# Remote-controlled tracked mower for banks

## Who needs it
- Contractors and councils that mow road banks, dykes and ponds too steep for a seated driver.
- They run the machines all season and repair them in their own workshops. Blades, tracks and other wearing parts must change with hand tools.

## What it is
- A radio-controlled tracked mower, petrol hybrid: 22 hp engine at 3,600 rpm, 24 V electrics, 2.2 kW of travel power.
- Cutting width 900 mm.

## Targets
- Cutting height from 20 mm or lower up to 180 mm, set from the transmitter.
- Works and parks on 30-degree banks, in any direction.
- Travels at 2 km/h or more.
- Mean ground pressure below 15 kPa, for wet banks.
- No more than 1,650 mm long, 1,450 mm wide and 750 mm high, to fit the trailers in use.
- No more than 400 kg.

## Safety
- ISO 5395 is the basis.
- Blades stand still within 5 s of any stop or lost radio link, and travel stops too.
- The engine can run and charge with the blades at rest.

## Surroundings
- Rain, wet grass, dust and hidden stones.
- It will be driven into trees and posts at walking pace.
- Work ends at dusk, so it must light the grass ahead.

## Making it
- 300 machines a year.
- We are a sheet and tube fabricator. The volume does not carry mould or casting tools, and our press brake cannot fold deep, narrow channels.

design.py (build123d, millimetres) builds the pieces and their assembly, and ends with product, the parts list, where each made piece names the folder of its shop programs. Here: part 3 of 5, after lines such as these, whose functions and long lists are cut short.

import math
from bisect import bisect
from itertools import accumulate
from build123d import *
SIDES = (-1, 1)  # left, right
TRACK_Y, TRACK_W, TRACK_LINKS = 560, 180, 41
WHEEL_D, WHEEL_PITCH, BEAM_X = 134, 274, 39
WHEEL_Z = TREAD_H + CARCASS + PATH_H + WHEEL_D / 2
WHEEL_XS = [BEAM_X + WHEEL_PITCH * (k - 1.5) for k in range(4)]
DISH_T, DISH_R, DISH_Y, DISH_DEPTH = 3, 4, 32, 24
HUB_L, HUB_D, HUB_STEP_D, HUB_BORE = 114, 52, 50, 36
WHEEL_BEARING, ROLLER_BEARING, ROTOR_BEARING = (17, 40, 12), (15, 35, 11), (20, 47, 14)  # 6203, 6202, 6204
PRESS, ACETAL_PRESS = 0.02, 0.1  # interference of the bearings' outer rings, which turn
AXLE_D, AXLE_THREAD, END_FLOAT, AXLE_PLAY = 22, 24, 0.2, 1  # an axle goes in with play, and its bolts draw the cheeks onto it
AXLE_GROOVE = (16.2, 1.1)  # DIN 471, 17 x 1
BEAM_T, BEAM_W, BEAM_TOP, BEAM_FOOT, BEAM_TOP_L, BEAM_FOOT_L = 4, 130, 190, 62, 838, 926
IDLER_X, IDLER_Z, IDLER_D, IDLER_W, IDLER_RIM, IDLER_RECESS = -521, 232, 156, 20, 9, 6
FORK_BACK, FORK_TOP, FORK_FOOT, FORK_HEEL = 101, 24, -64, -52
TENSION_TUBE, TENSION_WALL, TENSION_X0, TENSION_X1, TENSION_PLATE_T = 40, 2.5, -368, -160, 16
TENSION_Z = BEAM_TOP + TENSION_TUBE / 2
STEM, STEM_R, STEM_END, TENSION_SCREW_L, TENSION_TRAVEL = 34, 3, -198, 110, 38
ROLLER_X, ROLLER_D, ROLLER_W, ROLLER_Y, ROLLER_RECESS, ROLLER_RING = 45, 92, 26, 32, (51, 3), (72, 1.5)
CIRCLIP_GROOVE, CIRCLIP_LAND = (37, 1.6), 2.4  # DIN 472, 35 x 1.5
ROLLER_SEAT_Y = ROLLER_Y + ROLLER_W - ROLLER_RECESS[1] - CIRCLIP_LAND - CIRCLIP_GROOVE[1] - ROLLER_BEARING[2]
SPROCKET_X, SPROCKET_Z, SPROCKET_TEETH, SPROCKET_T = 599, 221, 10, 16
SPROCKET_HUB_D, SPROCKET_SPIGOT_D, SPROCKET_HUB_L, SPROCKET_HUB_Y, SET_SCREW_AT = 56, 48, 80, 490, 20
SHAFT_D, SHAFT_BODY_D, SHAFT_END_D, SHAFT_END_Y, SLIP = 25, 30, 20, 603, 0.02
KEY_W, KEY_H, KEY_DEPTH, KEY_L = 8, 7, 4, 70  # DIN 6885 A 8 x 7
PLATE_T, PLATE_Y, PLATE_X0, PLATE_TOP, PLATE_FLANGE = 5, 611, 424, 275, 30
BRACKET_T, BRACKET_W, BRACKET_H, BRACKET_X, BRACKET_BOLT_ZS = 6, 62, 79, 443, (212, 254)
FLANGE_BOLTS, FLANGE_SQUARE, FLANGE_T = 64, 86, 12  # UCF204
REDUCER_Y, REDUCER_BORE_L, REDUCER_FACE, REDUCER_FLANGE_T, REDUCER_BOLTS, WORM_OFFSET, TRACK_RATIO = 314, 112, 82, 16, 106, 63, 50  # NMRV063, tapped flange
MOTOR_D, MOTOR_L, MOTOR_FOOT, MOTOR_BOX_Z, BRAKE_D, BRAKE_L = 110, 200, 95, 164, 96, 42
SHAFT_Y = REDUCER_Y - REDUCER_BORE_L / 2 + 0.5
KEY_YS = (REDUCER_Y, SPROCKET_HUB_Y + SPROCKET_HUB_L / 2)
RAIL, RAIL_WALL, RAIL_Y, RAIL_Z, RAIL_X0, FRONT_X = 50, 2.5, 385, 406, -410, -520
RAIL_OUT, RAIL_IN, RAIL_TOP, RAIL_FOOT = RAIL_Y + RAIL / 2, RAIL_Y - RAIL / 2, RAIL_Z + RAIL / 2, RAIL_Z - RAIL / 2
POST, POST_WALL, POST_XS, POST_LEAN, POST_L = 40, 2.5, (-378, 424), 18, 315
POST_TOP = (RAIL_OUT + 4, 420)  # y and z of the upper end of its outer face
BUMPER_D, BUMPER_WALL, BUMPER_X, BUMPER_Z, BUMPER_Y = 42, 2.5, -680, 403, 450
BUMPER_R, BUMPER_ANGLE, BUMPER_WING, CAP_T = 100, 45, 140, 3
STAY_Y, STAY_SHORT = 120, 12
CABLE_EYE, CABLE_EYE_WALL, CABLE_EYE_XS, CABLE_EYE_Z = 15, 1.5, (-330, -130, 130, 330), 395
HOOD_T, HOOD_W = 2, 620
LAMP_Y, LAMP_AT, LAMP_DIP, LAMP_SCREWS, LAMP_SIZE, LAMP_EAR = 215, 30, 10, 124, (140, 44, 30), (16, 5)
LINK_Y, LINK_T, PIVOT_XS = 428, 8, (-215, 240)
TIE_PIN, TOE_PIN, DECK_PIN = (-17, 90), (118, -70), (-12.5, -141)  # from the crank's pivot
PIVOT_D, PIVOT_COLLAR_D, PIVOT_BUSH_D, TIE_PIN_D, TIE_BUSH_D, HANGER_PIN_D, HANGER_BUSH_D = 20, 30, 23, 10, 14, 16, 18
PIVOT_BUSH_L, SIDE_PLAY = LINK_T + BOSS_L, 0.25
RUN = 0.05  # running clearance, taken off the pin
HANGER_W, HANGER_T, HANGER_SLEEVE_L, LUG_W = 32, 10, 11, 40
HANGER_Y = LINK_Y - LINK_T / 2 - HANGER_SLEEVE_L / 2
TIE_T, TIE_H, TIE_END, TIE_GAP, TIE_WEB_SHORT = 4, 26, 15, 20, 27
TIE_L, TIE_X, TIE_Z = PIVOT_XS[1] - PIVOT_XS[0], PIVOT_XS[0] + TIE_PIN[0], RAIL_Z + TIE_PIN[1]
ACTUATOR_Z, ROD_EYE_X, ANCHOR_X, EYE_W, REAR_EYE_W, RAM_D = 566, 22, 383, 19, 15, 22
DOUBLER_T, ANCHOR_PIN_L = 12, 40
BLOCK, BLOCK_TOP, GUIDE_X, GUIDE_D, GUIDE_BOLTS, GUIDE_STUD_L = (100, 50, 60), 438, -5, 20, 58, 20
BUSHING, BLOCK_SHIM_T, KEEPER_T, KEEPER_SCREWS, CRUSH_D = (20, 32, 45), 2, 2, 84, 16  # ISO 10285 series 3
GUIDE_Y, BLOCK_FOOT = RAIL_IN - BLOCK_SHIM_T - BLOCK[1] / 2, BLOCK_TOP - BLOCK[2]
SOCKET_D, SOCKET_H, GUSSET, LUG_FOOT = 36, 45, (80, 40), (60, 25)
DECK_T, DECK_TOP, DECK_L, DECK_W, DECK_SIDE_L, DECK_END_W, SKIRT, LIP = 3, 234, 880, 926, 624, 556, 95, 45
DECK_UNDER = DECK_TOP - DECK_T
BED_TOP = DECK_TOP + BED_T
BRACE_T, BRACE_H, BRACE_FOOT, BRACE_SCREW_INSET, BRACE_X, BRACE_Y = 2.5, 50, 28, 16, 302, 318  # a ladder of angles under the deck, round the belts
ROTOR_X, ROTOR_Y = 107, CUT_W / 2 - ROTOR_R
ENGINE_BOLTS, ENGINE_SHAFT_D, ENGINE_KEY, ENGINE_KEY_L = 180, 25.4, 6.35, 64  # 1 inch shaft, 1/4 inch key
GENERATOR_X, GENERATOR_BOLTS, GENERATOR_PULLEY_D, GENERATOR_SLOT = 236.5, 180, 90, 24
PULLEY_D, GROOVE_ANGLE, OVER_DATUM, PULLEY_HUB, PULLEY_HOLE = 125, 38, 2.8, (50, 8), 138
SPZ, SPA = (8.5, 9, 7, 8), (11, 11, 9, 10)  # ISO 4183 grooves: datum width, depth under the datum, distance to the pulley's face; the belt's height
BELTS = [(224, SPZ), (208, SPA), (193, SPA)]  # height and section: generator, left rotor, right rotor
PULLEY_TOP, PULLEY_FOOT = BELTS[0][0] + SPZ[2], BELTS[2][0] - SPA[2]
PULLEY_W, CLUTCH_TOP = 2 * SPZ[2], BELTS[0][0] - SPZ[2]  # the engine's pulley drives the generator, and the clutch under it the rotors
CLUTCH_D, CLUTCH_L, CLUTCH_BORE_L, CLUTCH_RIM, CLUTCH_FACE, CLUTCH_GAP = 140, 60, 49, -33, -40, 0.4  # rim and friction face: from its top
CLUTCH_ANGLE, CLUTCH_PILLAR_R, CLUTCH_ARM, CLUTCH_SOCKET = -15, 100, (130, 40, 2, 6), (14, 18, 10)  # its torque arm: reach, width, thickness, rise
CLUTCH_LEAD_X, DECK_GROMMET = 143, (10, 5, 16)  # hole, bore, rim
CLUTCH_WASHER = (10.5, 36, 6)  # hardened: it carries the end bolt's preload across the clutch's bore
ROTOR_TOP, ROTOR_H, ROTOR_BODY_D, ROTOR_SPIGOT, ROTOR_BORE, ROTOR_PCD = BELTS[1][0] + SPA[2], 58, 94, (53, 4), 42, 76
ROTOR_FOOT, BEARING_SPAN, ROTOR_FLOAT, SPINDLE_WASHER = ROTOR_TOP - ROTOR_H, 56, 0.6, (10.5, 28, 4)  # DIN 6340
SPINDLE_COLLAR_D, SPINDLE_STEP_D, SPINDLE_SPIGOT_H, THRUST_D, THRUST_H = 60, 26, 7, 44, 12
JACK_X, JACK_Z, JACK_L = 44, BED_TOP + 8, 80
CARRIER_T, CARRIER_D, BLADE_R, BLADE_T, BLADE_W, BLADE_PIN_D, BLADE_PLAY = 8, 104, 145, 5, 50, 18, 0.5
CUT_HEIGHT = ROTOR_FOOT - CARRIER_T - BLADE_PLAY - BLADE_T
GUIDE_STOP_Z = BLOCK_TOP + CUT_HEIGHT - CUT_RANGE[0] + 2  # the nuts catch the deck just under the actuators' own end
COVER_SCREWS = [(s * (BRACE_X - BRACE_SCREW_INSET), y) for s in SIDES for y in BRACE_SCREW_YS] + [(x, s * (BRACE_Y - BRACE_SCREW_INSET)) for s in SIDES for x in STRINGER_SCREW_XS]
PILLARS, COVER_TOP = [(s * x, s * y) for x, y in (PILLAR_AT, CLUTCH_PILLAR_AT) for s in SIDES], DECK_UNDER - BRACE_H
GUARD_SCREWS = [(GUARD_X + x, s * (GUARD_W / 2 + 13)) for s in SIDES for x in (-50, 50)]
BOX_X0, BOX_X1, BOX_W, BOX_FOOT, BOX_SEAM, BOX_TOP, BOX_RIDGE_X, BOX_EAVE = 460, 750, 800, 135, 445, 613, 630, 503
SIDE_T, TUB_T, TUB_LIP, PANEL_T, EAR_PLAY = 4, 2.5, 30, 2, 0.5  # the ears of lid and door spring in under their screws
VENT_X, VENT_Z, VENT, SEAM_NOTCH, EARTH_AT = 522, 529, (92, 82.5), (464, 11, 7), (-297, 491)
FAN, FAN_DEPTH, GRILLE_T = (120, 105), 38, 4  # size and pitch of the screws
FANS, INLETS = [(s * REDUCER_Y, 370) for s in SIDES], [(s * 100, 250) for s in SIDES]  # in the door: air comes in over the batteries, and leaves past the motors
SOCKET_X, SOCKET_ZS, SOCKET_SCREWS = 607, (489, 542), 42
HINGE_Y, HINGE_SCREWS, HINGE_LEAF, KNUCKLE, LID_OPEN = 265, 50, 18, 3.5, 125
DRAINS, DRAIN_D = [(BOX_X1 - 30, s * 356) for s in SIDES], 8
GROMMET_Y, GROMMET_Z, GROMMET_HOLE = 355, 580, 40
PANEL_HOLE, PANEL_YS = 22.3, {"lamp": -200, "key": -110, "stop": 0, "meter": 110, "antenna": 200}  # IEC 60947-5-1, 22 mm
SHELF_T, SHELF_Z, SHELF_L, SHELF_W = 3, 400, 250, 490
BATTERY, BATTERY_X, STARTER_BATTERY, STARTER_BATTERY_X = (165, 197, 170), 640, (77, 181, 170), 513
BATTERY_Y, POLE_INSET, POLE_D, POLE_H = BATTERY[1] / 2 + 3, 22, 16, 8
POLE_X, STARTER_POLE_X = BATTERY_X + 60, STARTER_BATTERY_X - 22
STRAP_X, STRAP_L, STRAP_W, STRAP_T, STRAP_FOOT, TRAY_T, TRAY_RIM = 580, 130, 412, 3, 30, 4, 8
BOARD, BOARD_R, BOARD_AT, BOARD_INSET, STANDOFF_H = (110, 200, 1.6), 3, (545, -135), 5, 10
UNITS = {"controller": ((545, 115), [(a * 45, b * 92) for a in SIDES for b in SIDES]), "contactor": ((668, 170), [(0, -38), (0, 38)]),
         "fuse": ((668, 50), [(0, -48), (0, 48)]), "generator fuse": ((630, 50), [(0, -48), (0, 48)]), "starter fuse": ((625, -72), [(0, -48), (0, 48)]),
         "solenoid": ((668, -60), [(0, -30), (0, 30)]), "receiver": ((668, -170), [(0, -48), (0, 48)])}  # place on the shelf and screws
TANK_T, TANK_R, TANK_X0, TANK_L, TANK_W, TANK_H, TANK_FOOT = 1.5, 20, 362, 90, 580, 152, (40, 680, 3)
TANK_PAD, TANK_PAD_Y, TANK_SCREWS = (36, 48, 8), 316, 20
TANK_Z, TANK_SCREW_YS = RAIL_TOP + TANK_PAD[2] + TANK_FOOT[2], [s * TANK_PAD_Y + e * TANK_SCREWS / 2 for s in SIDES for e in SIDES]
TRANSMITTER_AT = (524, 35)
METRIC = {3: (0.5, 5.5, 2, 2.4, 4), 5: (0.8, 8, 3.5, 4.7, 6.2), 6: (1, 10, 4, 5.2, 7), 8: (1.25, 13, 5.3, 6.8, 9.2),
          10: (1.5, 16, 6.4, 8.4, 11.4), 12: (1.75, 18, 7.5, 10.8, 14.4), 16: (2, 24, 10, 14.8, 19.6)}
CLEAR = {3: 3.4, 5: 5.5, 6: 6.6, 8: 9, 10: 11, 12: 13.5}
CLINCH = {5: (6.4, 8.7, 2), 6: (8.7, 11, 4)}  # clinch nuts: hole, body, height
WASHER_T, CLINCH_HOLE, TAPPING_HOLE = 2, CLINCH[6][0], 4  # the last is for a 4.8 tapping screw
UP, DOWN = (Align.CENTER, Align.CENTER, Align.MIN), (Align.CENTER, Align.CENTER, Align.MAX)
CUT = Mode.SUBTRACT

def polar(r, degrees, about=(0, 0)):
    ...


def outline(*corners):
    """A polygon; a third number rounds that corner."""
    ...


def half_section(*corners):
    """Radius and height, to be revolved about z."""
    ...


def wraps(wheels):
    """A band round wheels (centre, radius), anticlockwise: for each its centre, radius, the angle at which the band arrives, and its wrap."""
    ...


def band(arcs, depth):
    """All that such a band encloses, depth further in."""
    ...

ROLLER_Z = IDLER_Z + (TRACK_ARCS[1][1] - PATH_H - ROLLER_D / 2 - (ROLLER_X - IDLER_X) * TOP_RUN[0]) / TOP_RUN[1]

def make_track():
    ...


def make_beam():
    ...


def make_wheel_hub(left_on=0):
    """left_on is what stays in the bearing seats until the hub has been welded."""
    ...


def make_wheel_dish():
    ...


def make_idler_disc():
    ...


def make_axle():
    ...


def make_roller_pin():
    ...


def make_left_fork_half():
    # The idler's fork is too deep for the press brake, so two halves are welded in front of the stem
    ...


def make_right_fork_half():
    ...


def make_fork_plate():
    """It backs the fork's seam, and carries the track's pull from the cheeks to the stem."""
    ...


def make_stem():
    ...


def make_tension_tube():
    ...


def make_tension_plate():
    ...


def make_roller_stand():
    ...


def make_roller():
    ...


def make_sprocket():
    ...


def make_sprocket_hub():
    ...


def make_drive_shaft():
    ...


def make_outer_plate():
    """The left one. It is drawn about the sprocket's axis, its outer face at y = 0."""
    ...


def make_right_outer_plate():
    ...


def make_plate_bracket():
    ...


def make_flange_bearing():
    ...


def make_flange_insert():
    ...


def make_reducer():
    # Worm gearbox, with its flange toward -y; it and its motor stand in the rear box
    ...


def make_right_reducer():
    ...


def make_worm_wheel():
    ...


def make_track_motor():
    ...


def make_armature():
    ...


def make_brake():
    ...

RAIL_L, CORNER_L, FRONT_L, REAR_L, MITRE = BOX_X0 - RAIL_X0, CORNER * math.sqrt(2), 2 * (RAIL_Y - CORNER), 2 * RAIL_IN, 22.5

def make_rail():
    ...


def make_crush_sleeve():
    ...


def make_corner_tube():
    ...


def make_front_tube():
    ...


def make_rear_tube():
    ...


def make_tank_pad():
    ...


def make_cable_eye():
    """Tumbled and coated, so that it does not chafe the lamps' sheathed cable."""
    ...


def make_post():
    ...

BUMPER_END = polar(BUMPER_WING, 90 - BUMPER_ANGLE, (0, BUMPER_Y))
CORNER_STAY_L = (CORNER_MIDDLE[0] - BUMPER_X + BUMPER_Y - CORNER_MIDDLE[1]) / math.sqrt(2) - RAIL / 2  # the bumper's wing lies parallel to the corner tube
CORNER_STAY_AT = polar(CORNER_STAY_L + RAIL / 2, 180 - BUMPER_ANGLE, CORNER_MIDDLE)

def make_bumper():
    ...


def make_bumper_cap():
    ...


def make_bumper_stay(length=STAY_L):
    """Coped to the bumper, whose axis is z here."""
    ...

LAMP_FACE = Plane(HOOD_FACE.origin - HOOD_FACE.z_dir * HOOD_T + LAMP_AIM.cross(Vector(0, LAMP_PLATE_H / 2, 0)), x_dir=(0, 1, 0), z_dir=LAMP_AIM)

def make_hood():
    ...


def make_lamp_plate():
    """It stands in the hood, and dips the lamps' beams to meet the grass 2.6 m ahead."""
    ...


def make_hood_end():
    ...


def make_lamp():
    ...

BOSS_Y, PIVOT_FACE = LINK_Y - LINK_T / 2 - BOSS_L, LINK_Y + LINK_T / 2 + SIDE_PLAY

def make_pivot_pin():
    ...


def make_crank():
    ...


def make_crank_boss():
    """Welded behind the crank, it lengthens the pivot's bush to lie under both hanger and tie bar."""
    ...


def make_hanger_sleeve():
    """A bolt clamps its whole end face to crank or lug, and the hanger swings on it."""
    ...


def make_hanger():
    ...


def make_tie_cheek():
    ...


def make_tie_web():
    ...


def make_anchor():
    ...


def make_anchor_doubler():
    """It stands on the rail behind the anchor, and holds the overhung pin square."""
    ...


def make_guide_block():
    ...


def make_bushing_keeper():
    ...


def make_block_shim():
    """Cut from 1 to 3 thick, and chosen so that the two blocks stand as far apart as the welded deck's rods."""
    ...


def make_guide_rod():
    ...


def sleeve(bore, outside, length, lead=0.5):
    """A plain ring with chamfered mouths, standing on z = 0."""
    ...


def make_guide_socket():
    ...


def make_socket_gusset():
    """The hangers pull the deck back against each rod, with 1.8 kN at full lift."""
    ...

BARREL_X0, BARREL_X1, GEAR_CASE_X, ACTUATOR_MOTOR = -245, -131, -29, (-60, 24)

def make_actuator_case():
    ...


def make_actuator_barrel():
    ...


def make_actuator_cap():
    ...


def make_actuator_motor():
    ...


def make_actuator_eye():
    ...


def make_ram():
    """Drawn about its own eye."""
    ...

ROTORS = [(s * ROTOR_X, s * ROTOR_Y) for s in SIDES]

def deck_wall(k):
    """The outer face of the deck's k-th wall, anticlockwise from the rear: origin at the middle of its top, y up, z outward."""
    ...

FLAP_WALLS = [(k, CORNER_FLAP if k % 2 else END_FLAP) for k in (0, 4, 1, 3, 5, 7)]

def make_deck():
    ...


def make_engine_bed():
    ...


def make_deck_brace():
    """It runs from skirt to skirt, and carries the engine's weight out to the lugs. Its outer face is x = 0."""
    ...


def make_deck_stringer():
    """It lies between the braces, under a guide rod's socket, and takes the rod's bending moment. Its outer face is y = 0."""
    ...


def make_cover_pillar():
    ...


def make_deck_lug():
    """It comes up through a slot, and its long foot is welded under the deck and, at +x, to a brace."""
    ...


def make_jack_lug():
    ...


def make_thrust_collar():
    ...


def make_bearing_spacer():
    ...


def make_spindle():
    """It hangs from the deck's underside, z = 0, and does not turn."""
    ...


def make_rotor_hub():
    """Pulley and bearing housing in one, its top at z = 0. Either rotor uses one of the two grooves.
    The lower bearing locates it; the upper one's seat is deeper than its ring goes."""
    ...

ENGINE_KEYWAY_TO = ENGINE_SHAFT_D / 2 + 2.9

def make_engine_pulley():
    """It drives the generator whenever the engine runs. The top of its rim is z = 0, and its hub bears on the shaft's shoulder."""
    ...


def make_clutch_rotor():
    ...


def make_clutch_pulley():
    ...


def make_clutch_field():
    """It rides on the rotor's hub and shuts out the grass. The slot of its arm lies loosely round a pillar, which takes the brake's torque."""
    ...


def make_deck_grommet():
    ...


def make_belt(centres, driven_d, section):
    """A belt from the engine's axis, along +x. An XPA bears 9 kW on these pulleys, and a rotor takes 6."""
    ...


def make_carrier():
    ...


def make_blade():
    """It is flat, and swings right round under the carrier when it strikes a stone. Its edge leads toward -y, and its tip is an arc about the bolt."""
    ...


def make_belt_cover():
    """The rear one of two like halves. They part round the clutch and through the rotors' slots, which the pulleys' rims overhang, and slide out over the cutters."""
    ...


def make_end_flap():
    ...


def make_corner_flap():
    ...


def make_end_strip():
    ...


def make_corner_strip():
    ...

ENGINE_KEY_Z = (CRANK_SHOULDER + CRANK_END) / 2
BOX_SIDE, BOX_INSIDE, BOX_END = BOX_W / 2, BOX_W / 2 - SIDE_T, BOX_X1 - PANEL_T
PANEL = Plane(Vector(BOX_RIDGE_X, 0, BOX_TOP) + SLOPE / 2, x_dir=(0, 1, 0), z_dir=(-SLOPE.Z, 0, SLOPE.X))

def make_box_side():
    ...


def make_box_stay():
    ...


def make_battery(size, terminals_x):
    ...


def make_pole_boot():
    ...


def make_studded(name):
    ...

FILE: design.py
def make_panel_device(head):
    """A device for a 22 mm hole; head is the half section of what stands outside the panel."""
    with BuildPart() as p:
        revolve(half_section((0, -42), (10, -42), (10, -14), (11, -14), (11, 0), *head), Axis.Z)
    return p.part


def make_key_switch():
    with BuildPart() as p:
        add(make_panel_device([(15, 0), (15, 10, 2), (0, 10)]))
        extrude(Plane.XZ * outline((-4, 10), (4, 10), (4, 16), (11, 18), (11, 36, 5), (-11, 36, 5), (-11, 18), (-4, 16)), 1.2, both=True)
    return p.part


def make_fan():
    size, screws = FAN
    with BuildPart() as p:
        with BuildSketch():
            RectangleRounded(size, size, 5)
            Circle(size / 2 - 2, mode=CUT)
            Circle(24)
            with PolarLocations(41, 7):
                Rectangle(38, 11)
            with GridLocations(screws, screws, 2, 2):
                Circle(TAPPING_HOLE / 2, mode=CUT)
        extrude(amount=FAN_DEPTH)
    return p.part


def make_grille(size, screws, pitch):
    with BuildPart() as p:
        with BuildSketch():
            RectangleRounded(size + 4, size + 4, 5)
            with GridLocations(screws, screws, 2, 2):
                Circle(CLEAR[5] / 2, mode=CUT)
        extrude(amount=GRILLE_T)
        with BuildSketch(Plane.XY.offset(GRILLE_T)):
            RectangleRounded(size - 14, size - 14, 8)
        extrude(amount=-GRILLE_T / 2, mode=CUT)
        with GridLocations(pitch, 0, (size - 20) // pitch, 1):
            Box(pitch - 1.2, size - 22, 2 * GRILLE_T, mode=CUT)
    return p.part


def make_flap_socket():
    with BuildPart() as p:
        with BuildSketch():
            for s in SIDES:
                add(band(wraps([((0, 0), 13), ((s * SOCKET_SCREWS / 2, 0), 5)]), 0))
            with GridLocations(SOCKET_SCREWS, 0, 2, 1):
                Circle(1.6, mode=CUT)
        extrude(amount=3)
        extrude(outline((-15, -11, 4), (15, -11, 4), (15, 12), (-15, 12)), 7)
        with Locations((0, 14, 4.5)):
            Cylinder(3.5, 30, rotation=(0, 90, 0))
        Cylinder(10, 24, align=DOWN)
    return p.part


def hinge_leaf(knuckles, bore):
    """One leaf of a butt hinge, about the pin: it lies along x, under the knuckles."""
    with BuildPart() as p:
        with Locations((5, 0, -KNUCKLE)):
            Box(26.5, 76.8, 2, align=(Align.MIN, Align.CENTER, Align.MIN))
        with GridLocations(0, 30.8, 1, knuckles):
            Cylinder(4.5, 15.2, rotation=(90, 0, 0))
            with Locations((2.5, 0, 1 - KNUCKLE)):
                Box(5, 15.2, 2)
        with Locations((KNUCKLE + HINGE_LEAF, 0, -KNUCKLE)), GridLocations(0, HINGE_SCREWS, 1, 2):
            Cylinder(CLEAR[5] / 2, 6, mode=CUT)
        Cylinder(2.5 + bore, 76.8, rotation=(90, 0, 0), mode=CUT if bore else Mode.ADD)
    return p.part


def make_lid_leaf():
    return hinge_leaf(2, RUN)


def make_box_leaf():
    """It hangs down the box's front. Its knuckles have heels that stop the lid past upright."""
    with BuildPart() as p:
        add(hinge_leaf(3, 0).mirror(Plane.XY).rotate(Axis.Y, 90))
        with Locations(Rot(0, -LID_OPEN, 0) * Pos(0, 0, 2 - KNUCKLE)), GridLocations(0, 30.8, 1, 3):
            Box(8, 15.2, 3, align=(Align.MIN, Align.CENTER, Align.MIN))
    return p.part


def make_grommet(wall):
    r = GROMMET_HOLE / 2
    with BuildPart() as p:
        revolve(half_section((8, -wall - 2), (r + 1, -wall - 2), (r + 1, -wall), (r, -wall), (r, 0), (r + 6, 0), (r + 6, 3, 2), (8, 5)), Axis.Z)
    return p.part


def make_drain_valve():
    """It lets water out of the box, and keeps thrown grass and spray from getting in. Its slit is drawn shut"""
    r = DRAIN_D / 2
    with BuildPart() as p:
        revolve(half_section((0, -TUB_T - 5), (r + 3, -TUB_T - 1), (r + 3, -TUB_T), (r, -TUB_T), (r, 0), (r + 0.6, 0), (r - 1, 1.5), (r - 1.5, 1.5), (0, -TUB_T - 3)), Axis.Z)
    return p.part


def make_transmitter_base():
    with BuildPart() as p:
        for z, length, width in ((0, 112, 200), (30, 122, 214), (50, 122, 214)):
            with BuildSketch(Plane.XY.offset(z)):
                RectangleRounded(length, width, 20)
        loft(ruled=True)
        for s in SIDES:
            extrude(Plane.XZ.offset(s * 108) * outline((-44, 0), (44, 0), (44, 26, 14), (-44, 26, 14)), 6, both=True, mode=CUT)  # finger recess
    return p.part


def make_transmitter_top():
    with BuildPart() as p:
        with BuildSketch():
            RectangleRounded(124, 216, 20)
        extrude(amount=24)
        for s in SIDES:
            with BuildSketch(Plane.XZ.offset(s * 96)):
                add(outline((-56, 20), (54, 20), (72, 76, 16), (-68, 76, 22)))
                add(outline((-46, 20), (46, 20), (58, 56, 4), (-52, 56, 8)), mode=CUT)
                with Locations((2, 53)), GridLocations(21, 0, 4, 1):
                    Circle(7, mode=CUT)  # finger grips
            extrude(amount=6, both=True)
        with BuildSketch(Plane.XY.offset(12)), Locations((-62, 0)), GridLocations(0, 130, 1, 2):
            Circle(13)
            with Locations((-6, 0)):
                Circle(3.5, mode=CUT)
        extrude(amount=5)  # eyes for the neck strap
        with Locations((-38, 0, 24)), GridLocations(0, 36, 1, 5):
            Cylinder(5, 4, align=UP)
            Cone(1.5, 2, 16, rotation=(0, 25, 0), align=UP)  # toggles
    return p.part


def make_stick():
    with BuildPart() as p:
        revolve(half_section((0, 0), (20, 0), (18, 5), (5, 12), (4, 22), (6, 24), (6, 40, 2), (0, 40)), Axis.Z)
    return p.part


def make_transmitter_stop():
    with BuildPart() as p:
        revolve(half_section((0, 0), (7, 0), (7, 4), (12, 4), (12, 15, 3), (0, 16)), Axis.Z)
    return p.part


# ======== Standard parts

def hexagon(flats, height):
    with BuildPart() as p:
        with BuildSketch():
            RegularPolygon(flats / 2, 6, major_radius=False)
        extrude(amount=height)
        corner = min(flats * 0.06, height / 4)
        revolve(half_section((0, 0), (flats / 2, 0), (flats * 0.6, corner * 1.3), (flats * 0.6, height - corner * 1.3), (flats / 2, height), (0, height)), Axis.Z, mode=Mode.INTERSECT)
    return p.part

def make_hex_bolt(d, length):
    with BuildPart() as p:
        add(hexagon(*METRIC[d][1:3]))
        Cylinder(d / 2, length, align=DOWN)
    return p.part


def make_flange_bolt(d, length):
    flats = {6: 10, 10: 15}[d]
    with BuildPart() as p:
        add(hexagon(flats, d * 0.9))
        revolve(half_section((0, -length), (d / 2, -length), (d / 2, 0), (flats * 0.72, 0), (flats * 0.72, d * 0.15), (0, d * 0.5)), Axis.Z)
    return p.part


def socket_head(shape, flats, top, depth):
    with BuildPart() as p:
        revolve(half_section(*shape), Axis.Z)
        with BuildSketch(Plane.XY.offset(top)):
            RegularPolygon(flats / 2, 6, major_radius=False)
        extrude(amount=-depth, mode=CUT)
    return p.part


def make_cap_screw(d, length):
    head, flats = {8: (13, 6), 12: (18, 10)}[d]
    return socket_head([(0, -length), (d / 2, -length), (d / 2, 0), (head / 2, 0), (head / 2, d, d / 10), (0, d)], flats, d, d * 0.55)


def make_button_screw(d, length):
    head, height, flats = {5: (9.5, 2.75, 3), 6: (10.5, 3.3, 4)}[d]
    return socket_head([(0, -length), (d / 2, -length), (d / 2, 0), (head / 2, 0), (head / 2, height, height * 0.85), (0, height)], flats, height, height * 0.6)


def make_shoulder_screw(d, length):
    """The shoulder is ground under size."""
    head, height, thread, thread_l, flats = {10: (16, 7, 8, 13, 5)}[d]
    r, end = (d - RUN) / 2, -length - thread_l
    return socket_head([(0, end), (thread / 2, end), (thread / 2, -length), (r, -length), (r, 0), (head / 2, 0), (head / 2, height, 1), (0, height)], flats, height, height * 0.55)


def make_set_screw(length):
    return socket_head([(0, -length), (2.4, -length), (3, 0.6 - length), (3, 0), (0, 0)], 3, 0, 2.5)


def make_pan_screw(d, length, head, height, point=0):
    with BuildPart() as p:
        revolve(half_section((0, -length), (0.5 if point else d / 2 - 0.3, -length), (d / 2, (point or 0.3) - length), (d / 2, 0), (head / 2, 0), (head / 2, height, height * 0.6), (0, height)), Axis.Z)
        with Locations((0, 0, height)), PolarLocations(0, 2, angular_range=180):
            Box(head / 2, head / 8, height, mode=CUT)
    return p.part


def make_blade_bolt():
    end = -BLADE_T - BLADE_PLAY
    with BuildPart() as p:
        add(hexagon(24, 5))
        revolve(half_section((0, end - 24.5), (6, end - 24.5), (6, end), (BLADE_PIN_D / 2, end), (BLADE_PIN_D / 2, 0), (16, 0), (16, 2), (0, 2)), Axis.Z)
    return p.part


def make_nut(d, lock=False):
    _, flats, _, height, locked = METRIC[d]
    with BuildPart() as p:
        add(hexagon(flats, height))
        if lock:
            with Locations((0, 0, height)):
                Cone(flats * 0.47, flats * 0.4, locked - height, align=UP)
        Cylinder(d / 2, locked, align=UP, mode=CUT)
    return p.part


def make_panel_nut():
    with BuildPart() as p:
        add(hexagon(27, 6))
        Cylinder(11, 6, align=UP, mode=CUT)
    return p.part


def make_clinch_nut(d):
    hole, body, height = CLINCH[d]
    with BuildPart() as p:
        revolve(half_section((d / 2, -0.9), (hole / 2, -0.9), (hole / 2, 0), (body / 2, 0), (body / 2, height), (d / 2, height)), Axis.Z)
    return p.part


def make_circlip():
    r = CIRCLIP_GROOVE[0] / 2
    with BuildPart() as p:
        with BuildSketch():
            Circle(r)
            with Locations((0.6, 0)):
                Circle(r - 2.8, mode=CUT)
            with Locations(*[(r - 4.2, s * 8) for s in SIDES]):
                Circle(2.2)
            Circle(r, mode=Mode.INTERSECT)
            with Locations((r, 0)):
                Rectangle(r, 12, mode=CUT)
        extrude(amount=1.5)
    return p.part


def make_axle_circlip():
    r = AXLE_GROOVE[0] / 2
    with BuildPart() as p:
        with BuildSketch():
            with Locations((-0.4, 0)):
                Circle(r + 1.9)
            with Locations(*[(r + 1.6, s * 3) for s in SIDES]):
                Circle(2)
            Circle(r, mode=CUT)
            with Locations((r, 0)):
                Rectangle(r, 1.6, mode=CUT)
        extrude(amount=1)
    return p.part


def make_standoff():
    with BuildPart() as p:
        add(hexagon(5.5, STANDOFF_H))
        Cylinder(1.5, 6, align=DOWN)
        with Locations((0, 0, STANDOFF_H)):
            Hole(1.5, 7)
    return p.part


def make_bush(bore, outside, length):
    return sleeve(bore, outside + 2 * PRESS, length, 0.3)  # r7, for an H7 seat


def make_washer(bore, outside, t):
    return sleeve(bore, outside, t, lead=0)


def make_inner_ring(size):
    bore, outside, width = size
    return sleeve(bore, bore + 0.32 * (outside - bore), width, lead=0.6)


def make_outer_ring(size):
    bore, outside, width = size
    return sleeve(bore + 0.32 * (outside - bore) + 0.1, outside, width, lead=0.6)


def make_key(width, height, length):
    """It stands on x = 0 and lies along z."""
    with BuildPart() as p:
        with BuildSketch(Plane.YZ):
            SlotOverall(length, width, rotation=90)
        extrude(amount=height)
    return p.part


# ======== Places

def facing(x, y, z, way):
    """A place whose z points along y, that way."""
    return Pos(x, y, z) * Rot(-90 * way, 0, 0)


def outward(s, x, y, z):
    return facing(x, s * y, z, s)


def inward(s, x, y, z):
    return facing(x, s * y, z, -s)


def downward(x, y, z):
    return Pos(x, y, z) * Rot(180, 0, 0)


def forward(x, y, z):
    return Pos(x, y, z) * Rot(0, -90, 0)


def rearward(x, y, z):
    return Pos(x, y, z) * Rot(0, 90, 0)


def lift(z):
    return Pos(0, 0, z)


def post_place(s, x):
    down, out = Vector(0, s * math.sin(math.radians(POST_LEAN)), -math.cos(math.radians(POST_LEAN))), Vector(0, s * math.cos(math.radians(POST_LEAN)), math.sin(math.radians(POST_LEAN)))
    return Plane(Vector(x, s * POST_TOP[0], POST_TOP[1]) - out * POST / 2, x_dir=down, z_dir=down.cross(out)).location


def on_crank(x, pin):
    return x + pin[0], RAIL_Z + pin[1]


ROAD_WHEELS = [(x, s * TRACK_Y, WHEEL_Z) for s in SIDES for x in WHEEL_XS]
IDLERS = [(IDLER_X, s * TRACK_Y, IDLER_Z) for s in SIDES]
ROLLERS = [(ROLLER_X, s * TRACK_Y, ROLLER_Z, e) for s in SIDES for e in SIDES]
CRANKS = [(s, x) for s in SIDES for x in PIVOT_XS]
MOTOR_X, MOTOR_Z = SPROCKET_X - WORM_OFFSET, SPROCKET_Z + MOTOR_FOOT
BOX_FLOOR, FLANGE_Y, CHEEK_Y = BOX_FOOT + TUB_T, PLATE_Y - PLATE_T, TIE_GAP / 2 + TIE_T
TENSION_NUT_X = TENSION_X1 + TENSION_PLATE_T
POLE_Y, INNER_POLE_Y, STARTER_POLE_Y = BATTERY_Y + BATTERY[1] / 2 - POLE_INSET, BATTERY_Y - BATTERY[1] / 2 + POLE_INSET, STARTER_BATTERY[1] / 2 - POLE_INSET
HINGE_X, HINGE_Z, STRAP_FOOT_Z = BOX_X0 - KNUCKLE, BOX_TOP + KNUCKLE, BOX_FLOOR + TRAY_T
POLE_Z, GAP_X = BOX_FLOOR + BATTERY[2] + POLE_H, BOX_X1 - 19  # the cables rise in the gap behind the shelf


def square(pitch):
    return [(a * pitch / 2, b * pitch / 2) for a in SIDES for b in SIDES]


def copies(name, *numbers):
    return [f"{name}-{n}" for n in numbers]


def share(name, k, each=1):
    """The k-th set of so many copies."""
    return copies(name, *range(k * each + 1, (k + 1) * each + 1))


if __name__ == "__main__":
    track, beam, wheel_hub, dish, axle, stem = make_track(), make_beam(), make_wheel_hub(), make_wheel_dish(), make_axle(), make_stem()
    idler_disc, tension_tube, tension_plate, stand, roller_pin, roller = make_idler_disc(), make_tension_tube(), make_tension_plate(), make_roller_stand(), make_roller_pin(), make_roller()
    inner, outer = ({size: ring(size) for size in (WHEEL_BEARING, ROLLER_BEARING, ROTOR_BEARING)} for ring in (make_inner_ring, make_outer_ring))
    sprocket, sprocket_hub, shaft, key, bracket = make_sprocket(), make_sprocket_hub(), make_drive_shaft(), make_key(KEY_W, KEY_H, KEY_L), make_plate_bracket()
    housing, insert, worm_wheel, motor, armature, brake = make_flange_bearing(), make_flange_insert(), make_worm_wheel(), make_track_motor(), make_armature(), make_brake()
    rail, corner, post, cap, stay, hood_end, lamp = make_rail(), make_corner_tube(), make_post(), make_bumper_cap(), make_bumper_stay(), make_hood_end(), make_lamp()
    pivot, crank, hanger, cheek, web, anchor = make_pivot_pin(), make_crank(), make_hanger(), make_tie_cheek(), make_tie_web(), make_anchor()
    block, guide_rod, socket, bushing = make_guide_block(), make_guide_rod(), make_guide_socket(), sleeve(*BUSHING)
    pivot_bush, tie_bush, hanger_bush = make_bush(PIVOT_D, PIVOT_BUSH_D, PIVOT_BUSH_L), make_bush(TIE_PIN_D, TIE_BUSH_D, EYE_W), make_bush(HANGER_PIN_D, HANGER_BUSH_D, HANGER_T)
    boss, hanger_sleeve, brace, stringer, pillar, cover = make_crank_boss(), make_hanger_sleeve(), make_deck_brace(), make_deck_stringer(), make_cover_pillar(), make_belt_cover()
    gear_case, barrel, lift_motor, eye, ram = make_actuator_case(), make_actuator_barrel(), make_actuator_motor(), make_actuator_eye(), make_ram()
    lug, jack_lug, collar, spacer, spindle, rotor_hub = make_deck_lug(), make_jack_lug(), make_thrust_collar(), make_bearing_spacer(), make_spindle(), make_rotor_hub()
    carrier, blade, blade_bolt, rotor_belt = make_carrier(), make_blade(), make_blade_bolt(), make_belt(math.hypot(ROTOR_X, ROTOR_Y), PULLEY_D, SPA)
    end_flap, corner_flap, end_strip, corner_strip = make_end_flap(), make_corner_flap(), make_end_strip(), make_corner_strip()
    box_side, box_stay, box_leaf, lid_leaf, vent, flap_socket, stick = make_box_side(), make_box_stay(), make_box_leaf(), make_lid_leaf(), make_grille(*VENT, 3), make_flap_socket(), make_stick()
    fork_plate, tank_pad, cable_eye, doubler, keeper, shim, gusset = make_fork_plate(), make_tank_pad(), make_cable_eye(), make_anchor_doubler(), make_bushing_keeper(), make_block_shim(), make_socket_gusset()
    axle_circlip, circlip, fuse_holder, fan, door_grille, boot = make_axle_circlip(), make_circlip(), make_studded("fuse"), make_fan(), make_grille(*FAN, 5), make_pole_boot()
    battery, upper_grommet, loom_grommet = make_battery(BATTERY, POLE_X - BATTERY_X), make_grommet(PANEL_T), make_grommet(TUB_T)
    hex_bolt = {size: make_hex_bolt(*size) for size in ((6, JACK_L), (8, 20), (10, 25), (10, 30), (10, 35), (10, 70), (12, 30), (16, TENSION_SCREW_L))}
    flange_bolt = {size: make_flange_bolt(*size) for size in ((6, 10), (6, 12), (6, 16), (10, 20), (10, 30), (10, 35))}
    lock_nut = {d: make_nut(d, lock=True) for d in (5, 8, 10, 12)}
    wide_washer, roller_washer, pivot_washer = make_washer(10.5, 24, WASHER_T), make_washer(8.4, 24, WASHER_T), make_washer(13, 30, 2.5)
    washer_10, washer_16, nut_6, nut_16, panel_nut, clinch, standoff = make_washer(10.5, 20, WASHER_T), make_washer(17, 30, 3), make_nut(6), make_nut(16), make_panel_nut(), make_clinch_nut(6), make_standoff()
    cap_8, cap_12, button = make_cap_screw(8, 16), make_cap_screw(12, 20), {size: make_button_screw(*size) for size in ((5, 10), (5, 16), (6, 16))}
    tie_screw, anchor_screw = make_shoulder_screw(TIE_PIN_D, 30), make_shoulder_screw(TIE_PIN_D, ANCHOR_PIN_L)
    long_grub, short_grub, board_screw = make_set_screw(12), make_set_screw(5), make_pan_screw(3, 6, 5.6, 2.4)
    tapping, small_tapping = make_pan_screw(4.8, 13, 9.1, 4, 3.8), make_pan_screw(2.9, 9.5, 5.5, 2.4, 2.3)

    lamp_screws = [LAMP_FACE.location * Pos(s * LAMP_Y + e * LAMP_SCREWS / 2, 0, 0) for s in SIDES for e in SIDES]
    axle_ends = [facing(*at, e) for at in ROAD_WHEELS + IDLERS for e in SIDES]
    drives = [outward(s, SPROCKET_X, 0, SPROCKET_Z) for s in SIDES]
    bearing_bolts = [drive * Pos(*at) for drive in drives for at in square(FLANGE_BOLTS)]
    bracket_bolts = [outward(s, BRACKET_X, PLATE_Y + BRACKET_T, z) for s in SIDES for z in BRACKET_BOLT_ZS]
    tie_pins = [outward(s, x, LINK_Y, z) for s in SIDES for x, z in (*[on_crank(x, TIE_PIN) for x in PIVOT_XS], (ROD_EYE_X, ACTUATOR_Z))]
    hanger_pins = [outward(s, on_crank(x, pin)[0], 0, on_crank(x, pin)[1]) for s, x in CRANKS for pin in (TOE_PIN, DECK_PIN)]
    hanger_middle, hanger_slope = (Vector(TOE_PIN) + Vector(DECK_PIN)) / 2, math.degrees(math.atan2(TOE_PIN[1] - DECK_PIN[1], TOE_PIN[0] - DECK_PIN[0]))
    actuators = [Pos(ANCHOR_X, s * LINK_Y, ACTUATOR_Z) * Rot(90 + 90 * s, 0, 0) for s in SIDES]  # the right one is turned over, so that both motors point inward
    rotors = [Pos(x, y, 0) * Rot(0, 0, turn) for (x, y), turn in zip(ROTORS, (0, 135))]
    blades = [rotor * Rot(0, 0, turn) * Pos(BLADE_R, 0, 0) for rotor in rotors for turn in (0, 180)]
    jacks = [Pos(0, s * ROTOR_Y, JACK_Z) * Rot(0, -90 * s, 0) for s in SIDES]
    walls = [lift(DECK_TOP) * deck_wall(k).location for k, _ in FLAP_WALLS]
    engine, tank, transmitter = lift(BED_TOP), Pos(TANK_X0, 0, TANK_Z), Pos(*TRANSMITTER_AT, BOX_TOP)
    clutch = lift(CLUTCH_TOP) * Rot(0, 0, CLUTCH_ANGLE)
    panel = {name: PANEL.location * Pos(y, 0, 0) for name, y in PANEL_YS.items()}
    shelf = {name: Pos(*at, SHELF_Z) for name, (at, _) in UNITS.items()}
    poles = [(POLE_X, s * y) for s in SIDES for y in (INNER_POLE_Y, POLE_Y)] + [(STARTER_POLE_X, s * STARTER_POLE_Y) for s in SIDES]
    fans, inlets = ([Plane.YZ.location * Pos(*at, BOX_X1) for at in places] for places in (FANS, INLETS))
    turn_over = Rot(180, 0, 0)

    assembly = Compound(children=[
        Pos(BOX_X0 - RAIL / 2, -RAIL_IN, RAIL_Z) * Rot(0, 0, 90) * make_rear_tube(),  # Rear tube-1
        *[Pos(RAIL_X0, s * RAIL_Y, RAIL_Z) * Rot(90 + 90 * s, 0, 0) * rail for s in SIDES],  # Rail
        *[outward(s, GUIDE_X + e * GUIDE_BOLTS / 2, RAIL_IN, RAIL_Z) * make_crush_sleeve() for s in SIDES for e in SIDES],  # Crush sleeve
        Pos(FRONT_X, -FRONT_L / 2, RAIL_Z) * Rot(0, 0, -45) * corner,  # Corner tube-1
        Pos(RAIL_X0, RAIL_Y, RAIL_Z) * Rot(0, 0, 225) * corner,  # Corner tube-2
        Pos(FRONT_X, FRONT_L / 2, RAIL_Z) * Rot(0, 0, -90) * make_front_tube(),  # Front tube-1
        *[post_place(s, x) * post for s in SIDES for x in POST_XS],  # Post
        *[Pos(BOX_X0 - RAIL / 2, s * TANK_PAD_Y, RAIL_TOP) * tank_pad for s in SIDES],  # Tank pad
        *[Pos(x, CABLE_EYE / 2 - RAIL_IN, CABLE_EYE_Z) * cable_eye for x in CABLE_EYE_XS],  # Cable eye
        Pos(BUMPER_X, 0, BUMPER_Z) * make_bumper(),  # Bumper-1
        *[Pos(BUMPER_X + BUMPER_END[0], s * BUMPER_END[1], BUMPER_Z) * Rot(0, 0, s * (90 - BUMPER_ANGLE)) * Rot(0, 90, 0) * cap for s in SIDES],  # Bumper cap
        *[Pos(BUMPER_X, s * STAY_Y, BUMPER_Z) * Rot(90, 0, 0) * stay for s in SIDES],  # Bumper stay
        *[Pos(CORNER_STAY_AT[0], s * CORNER_STAY_AT[1], BUMPER_Z) * Rot(0, 0, -s * BUMPER_ANGLE) * Rot(90, 0, 0) * make_bumper_stay(CORNER_STAY_L) for s in SIDES],  # Corner stay
        Pos() * make_hood(),  # Lamp hood-1
        *[Pos(0, s * (HOOD_W - HOOD_T) / 2, 0) * hood_end for s in SIDES],  # Hood end
        LAMP_FACE.location * make_lamp_plate(),  # Lamp plate-1
        *[LAMP_FACE.location * Pos(s * LAMP_Y, 0, -HOOD_T) * lamp for s in SIDES],  # Work lamp
        *[at * button[5, 16] for at in lamp_screws],  # Lamp screw
        *[at * lift(-HOOD_T - LAMP_EAR[1]) * turn_over * lock_nut[5] for at in lamp_screws],  # Lamp nut

        *[Pos(BEAM_X, s * TRACK_Y, BEAM_TOP) * beam for s in SIDES],  # Track beam
        *[Pos(0, s * TRACK_Y, 0) * track for s in SIDES],  # Rubber track
        *[facing(*at, 1) * wheel_hub for at in ROAD_WHEELS],  # Wheel hub
        *[end * lift(DISH_Y) * dish for end in axle_ends[:16]],  # Wheel dish
        *[facing(*at, 1) * wheel_hub for at in IDLERS],  # Idler hub
        *[facing(*at, 1) * idler_disc for at in IDLERS],  # Idler disc
        *[facing(*at, 1) * axle for at in ROAD_WHEELS + IDLERS],  # Axle
        *[end * lift(HUB_L / 2 - WHEEL_BEARING[2]) * inner[WHEEL_BEARING] for end in axle_ends],  # Wheel bearing inner ring
        *[end * lift(HUB_L / 2 - WHEEL_BEARING[2]) * outer[WHEEL_BEARING] for end in axle_ends],  # Wheel bearing outer ring
        *[end * lift(HUB_L / 2) * axle_circlip for end in axle_ends],  # Axle circlip
        *[end * lift(BEAM_W / 2) * flange_bolt[10, 20] for end in axle_ends[:16]],  # Axle bolt
        *[end * lift(BEAM_W / 2) * wide_washer for end in axle_ends[16:]],  # Idler washer
        *[end * lift(BEAM_W / 2 + WASHER_T) * hex_bolt[10, 25] for end in axle_ends[16:]],  # Idler bolt, thread lock
        *[Pos(*at) * make_left_fork_half() for at in IDLERS],  # Left fork half
        *[Pos(*at) * make_right_fork_half() for at in IDLERS],  # Right fork half
        *[Pos(*at) * Pos(FORK_BACK - BEAM_T, 0, (FORK_TOP + FORK_HEEL) / 2) * fork_plate for at in IDLERS],  # Fork plate
        *[Pos(IDLER_X + FORK_BACK, s * TRACK_Y, TENSION_Z) * stem for s in SIDES],  # Fork stem
        *[Pos(TENSION_X0, s * TRACK_Y, TENSION_Z) * tension_tube for s in SIDES],  # Tension tube
        *[Pos(TENSION_X1, s * TRACK_Y, TENSION_Z) * tension_plate for s in SIDES],  # Tension plate
        *[rearward(TENSION_NUT_X, s * TRACK_Y, TENSION_Z) * washer_16 for s in SIDES],  # Tension washer
        *[rearward(TENSION_NUT_X + 3, s * TRACK_Y, TENSION_Z) * Rot(0, 0, 30) * nut_16 for s in SIDES],  # Tension locknut
        *[rearward(STEM_END + TENSION_SCREW_L, s * TRACK_Y, TENSION_Z) * hex_bolt[16, TENSION_SCREW_L] for s in SIDES],  # Tension screw
        *[Pos(ROLLER_X, s * TRACK_Y, ROLLER_Z) * stand for s in SIDES],  # Roller stand
        *[facing(ROLLER_X, s * TRACK_Y, ROLLER_Z, 1) * roller_pin for s in SIDES],  # Roller pin
        *[facing(*at) * lift(ROLLER_Y) * roller for at in ROLLERS],  # Carrier roller
        *[facing(*at) * lift(ROLLER_SEAT_Y) * inner[ROLLER_BEARING] for at in ROLLERS],  # Roller bearing inner ring
        *[facing(*at) * lift(ROLLER_SEAT_Y) * outer[ROLLER_BEARING] for at in ROLLERS],  # Roller bearing outer ring
        *[facing(*at) * lift(ROLLER_SEAT_Y + ROLLER_BEARING[2]) * circlip for at in ROLLERS],  # Roller circlip
        *[facing(*at) * lift(ROLLER_SEAT_Y + ROLLER_BEARING[2] + END_FLOAT) * roller_washer for at in ROLLERS],  # Roller washer
        *[facing(*at) * lift(ROLLER_SEAT_Y + ROLLER_BEARING[2] + END_FLOAT + WASHER_T) * cap_8 for at in ROLLERS],  # Roller screw, thread lock

        *[drive * lift(TRACK_Y) * sprocket for drive in drives],  # Sprocket
        *[drive * lift(SPROCKET_HUB_Y) * sprocket_hub for drive in drives],  # Sprocket hub
        *[drive * Pos(SHAFT_D / 2 - KEY_DEPTH + KEY_H + 12, 0, SPROCKET_HUB_Y + SET_SCREW_AT) * Rot(0, 90, 0) * long_grub for drive in drives],  # Hub set screw, thread lock
        *[drive * lift(SHAFT_Y) * shaft for drive in drives],  # Drive shaft
        *[drive * Pos(SHAFT_D / 2 - KEY_DEPTH, 0, y) * key for drive in drives for y in KEY_YS],  # Shaft key
        *[drive * lift(REDUCER_Y - REDUCER_BORE_L / 2) * turn_over * make_washer(10.5, 36, 3) for drive in drives],  # Shaft washer
        *[drive * lift(REDUCER_Y - REDUCER_BORE_L / 2 - 3) * turn_over * hex_bolt[10, 25] for drive in drives],  # Shaft bolt, thread lock
        Pos(SPROCKET_X, -PLATE_Y, SPROCKET_Z) * make_outer_plate(),  # Left outer plate-1
        Pos(SPROCKET_X, PLATE_Y, SPROCKET_Z) * make_right_outer_plate(),  # Right outer plate-1
        *[Pos(BRACKET_X, s * (PLATE_Y + BRACKET_T / 2), BEAM_TOP) * bracket for s in SIDES],  # Plate bracket
        *[at * wide_washer for at in bracket_bolts],  # Bracket washer
        *[at * lift(WASHER_T) * hex_bolt[10, 30] for at in bracket_bolts],  # Bracket bolt
        *[at * lift(-BRACKET_T - PLATE_T) * turn_over * lock_nut[10] for at in bracket_bolts],  # Bracket nut
        *[drive * lift(FLANGE_Y) * turn_over * housing for drive in drives],  # Flange bearing housing
        *[drive * lift(FLANGE_Y) * turn_over * insert for drive in drives],  # Flange bearing insert
        *[drive * Pos((SHAFT_END_D - SLIP) / 2 + 5, 0, FLANGE_Y - 28.7) * Rot(0, 90, 0) * short_grub for drive in drives],  # Insert set screw
        *[at * lift(PLATE_Y) * wide_washer for at in bearing_bolts],  # Bearing washer
        *[at * lift(PLATE_Y + WASHER_T) * hex_bolt[10, 35] for at in bearing_bolts],  # Bearing bolt
        *[at * lift(FLANGE_Y - FLANGE_T) * turn_over * lock_nut[10] for at in bearing_bolts],  # Bearing nut
        Pos(SPROCKET_X, -REDUCER_Y, SPROCKET_Z) * make_reducer(),  # Left reducer-1
        Pos(SPROCKET_X, REDUCER_Y, SPROCKET_Z) * make_right_reducer(),  # Right reducer-1
        *[drive * lift(REDUCER_Y) * worm_wheel for drive in drives],  # Worm wheel
        *[Pos(MOTOR_X, s * REDUCER_Y, MOTOR_Z) * motor for s in SIDES],  # Track motor
        *[Pos(MOTOR_X, s * REDUCER_Y, SPROCKET_Z) * armature for s in SIDES],  # Armature
        *[Pos(MOTOR_X, s * REDUCER_Y, MOTOR_Z + MOTOR_L) * brake for s in SIDES],  # Motor brake
        *[drive * Pos(*at, BOX_SIDE) * flange_bolt[10, 20] for drive in drives for at in square(REDUCER_BOLTS)],  # Reducer bolt

        *[outward(s, x, RAIL_OUT, RAIL_Z) * pivot for s, x in CRANKS],  # Pivot pin
        *[Pos(x, s * LINK_Y, RAIL_Z) * crank for s, x in CRANKS],  # Bell crank
        *[outward(s, x, BOSS_Y, RAIL_Z) * boss for s, x in CRANKS],  # Crank boss
        *[outward(s, x, BOSS_Y, RAIL_Z) * pivot_bush for s, x in CRANKS],  # Pivot bush
        *[outward(s, x, PIVOT_FACE, RAIL_Z) * pivot_washer for s, x in CRANKS],  # Pivot washer
        *[outward(s, x, PIVOT_FACE + 2.5, RAIL_Z) * cap_12 for s, x in CRANKS],  # Pivot screw, thread lock
        *[outward(s, x + TIE_PIN[0], LINK_Y - EYE_W / 2, TIE_Z) * tie_bush for s, x in CRANKS],  # Tie bush
        *[Pos(TIE_X, s * LINK_Y + e * (CHEEK_Y - TIE_T / 2), TIE_Z) * cheek for s in SIDES for e in SIDES],  # Tie cheek
        *[Pos(TIE_X + TIE_L / 2, s * LINK_Y, TIE_Z + TIE_H / 2) * web for s in SIDES],  # Tie web

        *[at * lift(CHEEK_Y) * washer_10 for at in tie_pins],  # Tie washer
        *[at * lift(CHEEK_Y + WASHER_T) * tie_screw for at in tie_pins],  # Tie pin
        *[at * lift(-CHEEK_Y) * turn_over * lock_nut[8] for at in tie_pins],  # Tie nut
        *[Pos(x + hanger_middle.X, s * HANGER_Y, RAIL_Z + hanger_middle.Y) * Rot(0, -hanger_slope, 0) * hanger for s, x in CRANKS],  # Hanger
        *[at * lift(HANGER_Y - HANGER_T / 2) * hanger_bush for at in hanger_pins],  # Hanger bush
        *[at * lift(HANGER_Y - HANGER_SLEEVE_L / 2) * hanger_sleeve for at in hanger_pins],  # Hanger sleeve
        *[at * lift(HANGER_Y - HANGER_SLEEVE_L / 2) * turn_over * flange_bolt[10, 35] for at in hanger_pins],  # Hanger pin
        *[at * lift(LINK_Y + LINK_T / 2) * washer_10 for at in hanger_pins],  # Hanger washer
        *[at * lift(LINK_Y + LINK_T / 2 + WASHER_T) * lock_nut[10] for at in hanger_pins],  # Hanger nut
        *[Pos(ANCHOR_X, s * (RAIL_OUT + LINK_T / 2), ACTUATOR_Z) * anchor for s in SIDES],  # Actuator anchor
        *[Pos(ANCHOR_X, s * (RAIL_OUT - DOUBLER_T / 2), ACTUATOR_Z) * doubler for s in SIDES],  # Anchor doubler
        *[outward(s, ANCHOR_X, RAIL_OUT + LINK_T + y, ACTUATOR_Z) * washer_10 for s in SIDES for y in (0, 20 - WASHER_T)],  # Anchor washer
        *[outward(s, ANCHOR_X, RAIL_OUT + LINK_T + 20, ACTUATOR_Z) * anchor_screw for s in SIDES],  # Anchor pin
        *[inward(s, ANCHOR_X, RAIL_OUT - DOUBLER_T, ACTUATOR_Z) * lock_nut[8] for s in SIDES],  # Anchor nut
        *[at * gear_case for at in actuators],  # Actuator gear case
        *[at * barrel for at in actuators],  # Actuator barrel
        *[at * make_actuator_cap() for at in actuators],  # Actuator cap
        *[at * facing(ACTUATOR_MOTOR[0], 22, ACTUATOR_MOTOR[1], 1) * lift_motor for at in actuators],  # Actuator motor
        *[at * eye for at in actuators],  # Actuator eye
        *[Pos(ROD_EYE_X, s * LINK_Y, ACTUATOR_Z) * ram for s in SIDES],  # Actuator rod
        *[Pos(GUIDE_X, s * GUIDE_Y, BLOCK_TOP) * Rot(0, 0, 90 + 90 * s) * block for s in SIDES],  # Guide block
        *[Pos(GUIDE_X, s * GUIDE_Y, BLOCK_FOOT) * bushing for s in SIDES],  # Ball bushing
        *[Pos(GUIDE_X, s * GUIDE_Y, BLOCK_FOOT) * keeper for s in SIDES],  # Bushing keeper
        *[downward(GUIDE_X + e * KEEPER_SCREWS / 2, s * GUIDE_Y, BLOCK_FOOT - KEEPER_T) * button[5, 10] for s in SIDES for e in SIDES],  # Keeper screw, thread lock
        *[inward(s, GUIDE_X, RAIL_IN, RAIL_Z) * shim for s in SIDES],  # Block shim
        *[outward(s, GUIDE_X + e * GUIDE_BOLTS / 2, RAIL_OUT, RAIL_Z) * hex_bolt[10, 70] for s in SIDES for e in SIDES],  # Block bolt
        *[Pos(GUIDE_X, s * GUIDE_Y, BED_TOP) * guide_rod for s in SIDES],  # Guide rod
        *[Pos(GUIDE_X, s * GUIDE_Y, BED_TOP) * socket for s in SIDES],  # Rod socket
        *[Pos(GUIDE_X + SOCKET_D / 2, s * GUIDE_Y, BED_TOP) * gusset for s in SIDES],  # Socket gusset
        *[downward(GUIDE_X, s * GUIDE_Y, DECK_UNDER) * flange_bolt[10, 30] for s in SIDES],  # Rod bolt
        *[Pos(GUIDE_X, s * GUIDE_Y, GUIDE_STOP_Z) * pivot_washer for s in SIDES],  # Stop washer
        *[Pos(GUIDE_X, s * GUIDE_Y, GUIDE_STOP_Z + 2.5) * lock_nut[12] for s in SIDES],  # Stop nut

        lift(DECK_TOP) * make_deck(),  # Deck-1
        lift(DECK_TOP) * make_engine_bed(),  # Engine bed-1
        *[Pos(x + DECK_PIN[0], s * LINK_Y, RAIL_Z + DECK_PIN[1]) * Rot(0, 0, 180 * (x < 0)) * lug for s, x in CRANKS],  # Deck lug
        *[Pos(s * BRACE_X, 0, DECK_UNDER) * Rot(0, 0, 90 - 90 * s) * brace for s in SIDES],  # Deck brace
        *[Pos(0, s * BRACE_Y, DECK_UNDER) * Rot(0, 0, 90 - 90 * s) * stringer for s in SIDES],  # Deck stringer
        *[Pos(*at, DECK_UNDER) * pillar for at in PILLARS],  # Cover pillar
        *[Pos(*at, COVER_TOP + BRACE_T) * clinch for at in COVER_SCREWS],  # Cover clinch nut
        *[downward(*at, DECK_UNDER) * clinch for at in GUARD_SCREWS],  # Guard clinch nut
        *[Pos(s * JACK_X, s * ROTOR_Y, JACK_Z) * jack_lug for s in SIDES],  # Jack lug
        *[at * lift(JACK_L + THRUST_D / 2 - ROTOR_X) * Rot(0, 0, 30) * hex_bolt[6, JACK_L] for at in jacks],  # Jack screw
        *[at * lift(LINK_T / 2 - JACK_X) * Rot(0, 0, 30) * nut_6 for at in jacks],  # Jack locknut
        *[at * lift(DECK_UNDER) * spindle for at in rotors],  # Spindle
        *[at * lift(BED_TOP) * collar for at in rotors],  # Thrust collar
        *[at * lift(BED_TOP + THRUST_H) * hex_bolt[12, 30] for at in rotors],  # Spindle bolt, thread lock
        *[at * lift(ROTOR_TOP - z) * inner[ROTOR_BEARING] for at in rotors for z in (ROTOR_BEARING[2], BEARING_SPAN)],  # Rotor bearing inner ring
        *[at * lift(ROTOR_TOP - z) * outer[ROTOR_BEARING] for at in rotors for z in (ROTOR_BEARING[2], BEARING_SPAN)],  # Rotor bearing outer ring
        *[at * lift(ROTOR_TOP - BEARING_SPAN + ROTOR_BEARING[2]) * spacer for at in rotors],  # Bearing spacer
        *[at * downward(0, 0, ROTOR_TOP - BEARING_SPAN) * make_washer(*SPINDLE_WASHER) for at in rotors],  # Spindle washer
        *[at * downward(0, 0, ROTOR_TOP - BEARING_SPAN - SPINDLE_WASHER[2]) * hex_bolt[10, 25] for at in rotors],  # Spindle end bolt, thread lock
        *[at * lift(ROTOR_TOP) * rotor_hub for at in rotors],  # Rotor hub
        *[at * lift(ROTOR_FOOT) * carrier for at in rotors],  # Blade carrier
        *[at * downward(*polar(ROTOR_PCD / 2, 45 + 90 * k), ROTOR_FOOT - CARRIER_T) * hex_bolt[8, 20] for at in rotors for k in range(4)],  # Carrier bolt, thread lock
        *[at * lift(CUT_HEIGHT) * blade for at in blades],  # Blade
        *[at * downward(0, 0, CUT_HEIGHT) * blade_bolt for at in blades],  # Blade bolt
        *[at * lift(ROTOR_FOOT) * lock_nut[12] for at in blades],  # Blade nut
        lift(PULLEY_TOP) * make_engine_pulley(),  # Engine pulley-1
        Pos(ENGINE_KEYWAY_TO - 0.2 - ENGINE_KEY, 0, BED_TOP + ENGINE_KEY_Z) * make_key(ENGINE_KEY, ENGINE_KEY, ENGINE_KEY_L),  # Engine key-1
        lift(CLUTCH_TOP) * make_clutch_rotor(),  # Clutch rotor-1
        lift(CLUTCH_TOP) * make_clutch_pulley(),  # Clutch pulley-1
        clutch * make_clutch_field(),  # Clutch field-1
        Pos(CLUTCH_LEAD_X, 0, DECK_TOP) * make_deck_grommet(),  # Deck grommet-1
        downward(0, 0, CLUTCH_TOP - CLUTCH_BORE_L) * make_washer(*CLUTCH_WASHER),  # Pulley washer-1
        downward(0, 0, CLUTCH_TOP - CLUTCH_BORE_L - CLUTCH_WASHER[2]) * hex_bolt[10, 25],  # Pulley bolt, thread lock-1
        *[lift(z) * Rot(0, 0, math.degrees(math.atan2(y, x))) * rotor_belt for (z, _), (x, y) in zip(BELTS[1:], ROTORS)],  # Rotor belt
        lift(BELTS[0][0]) * make_belt(GENERATOR_X, GENERATOR_PULLEY_D, SPZ),  # Generator belt-1
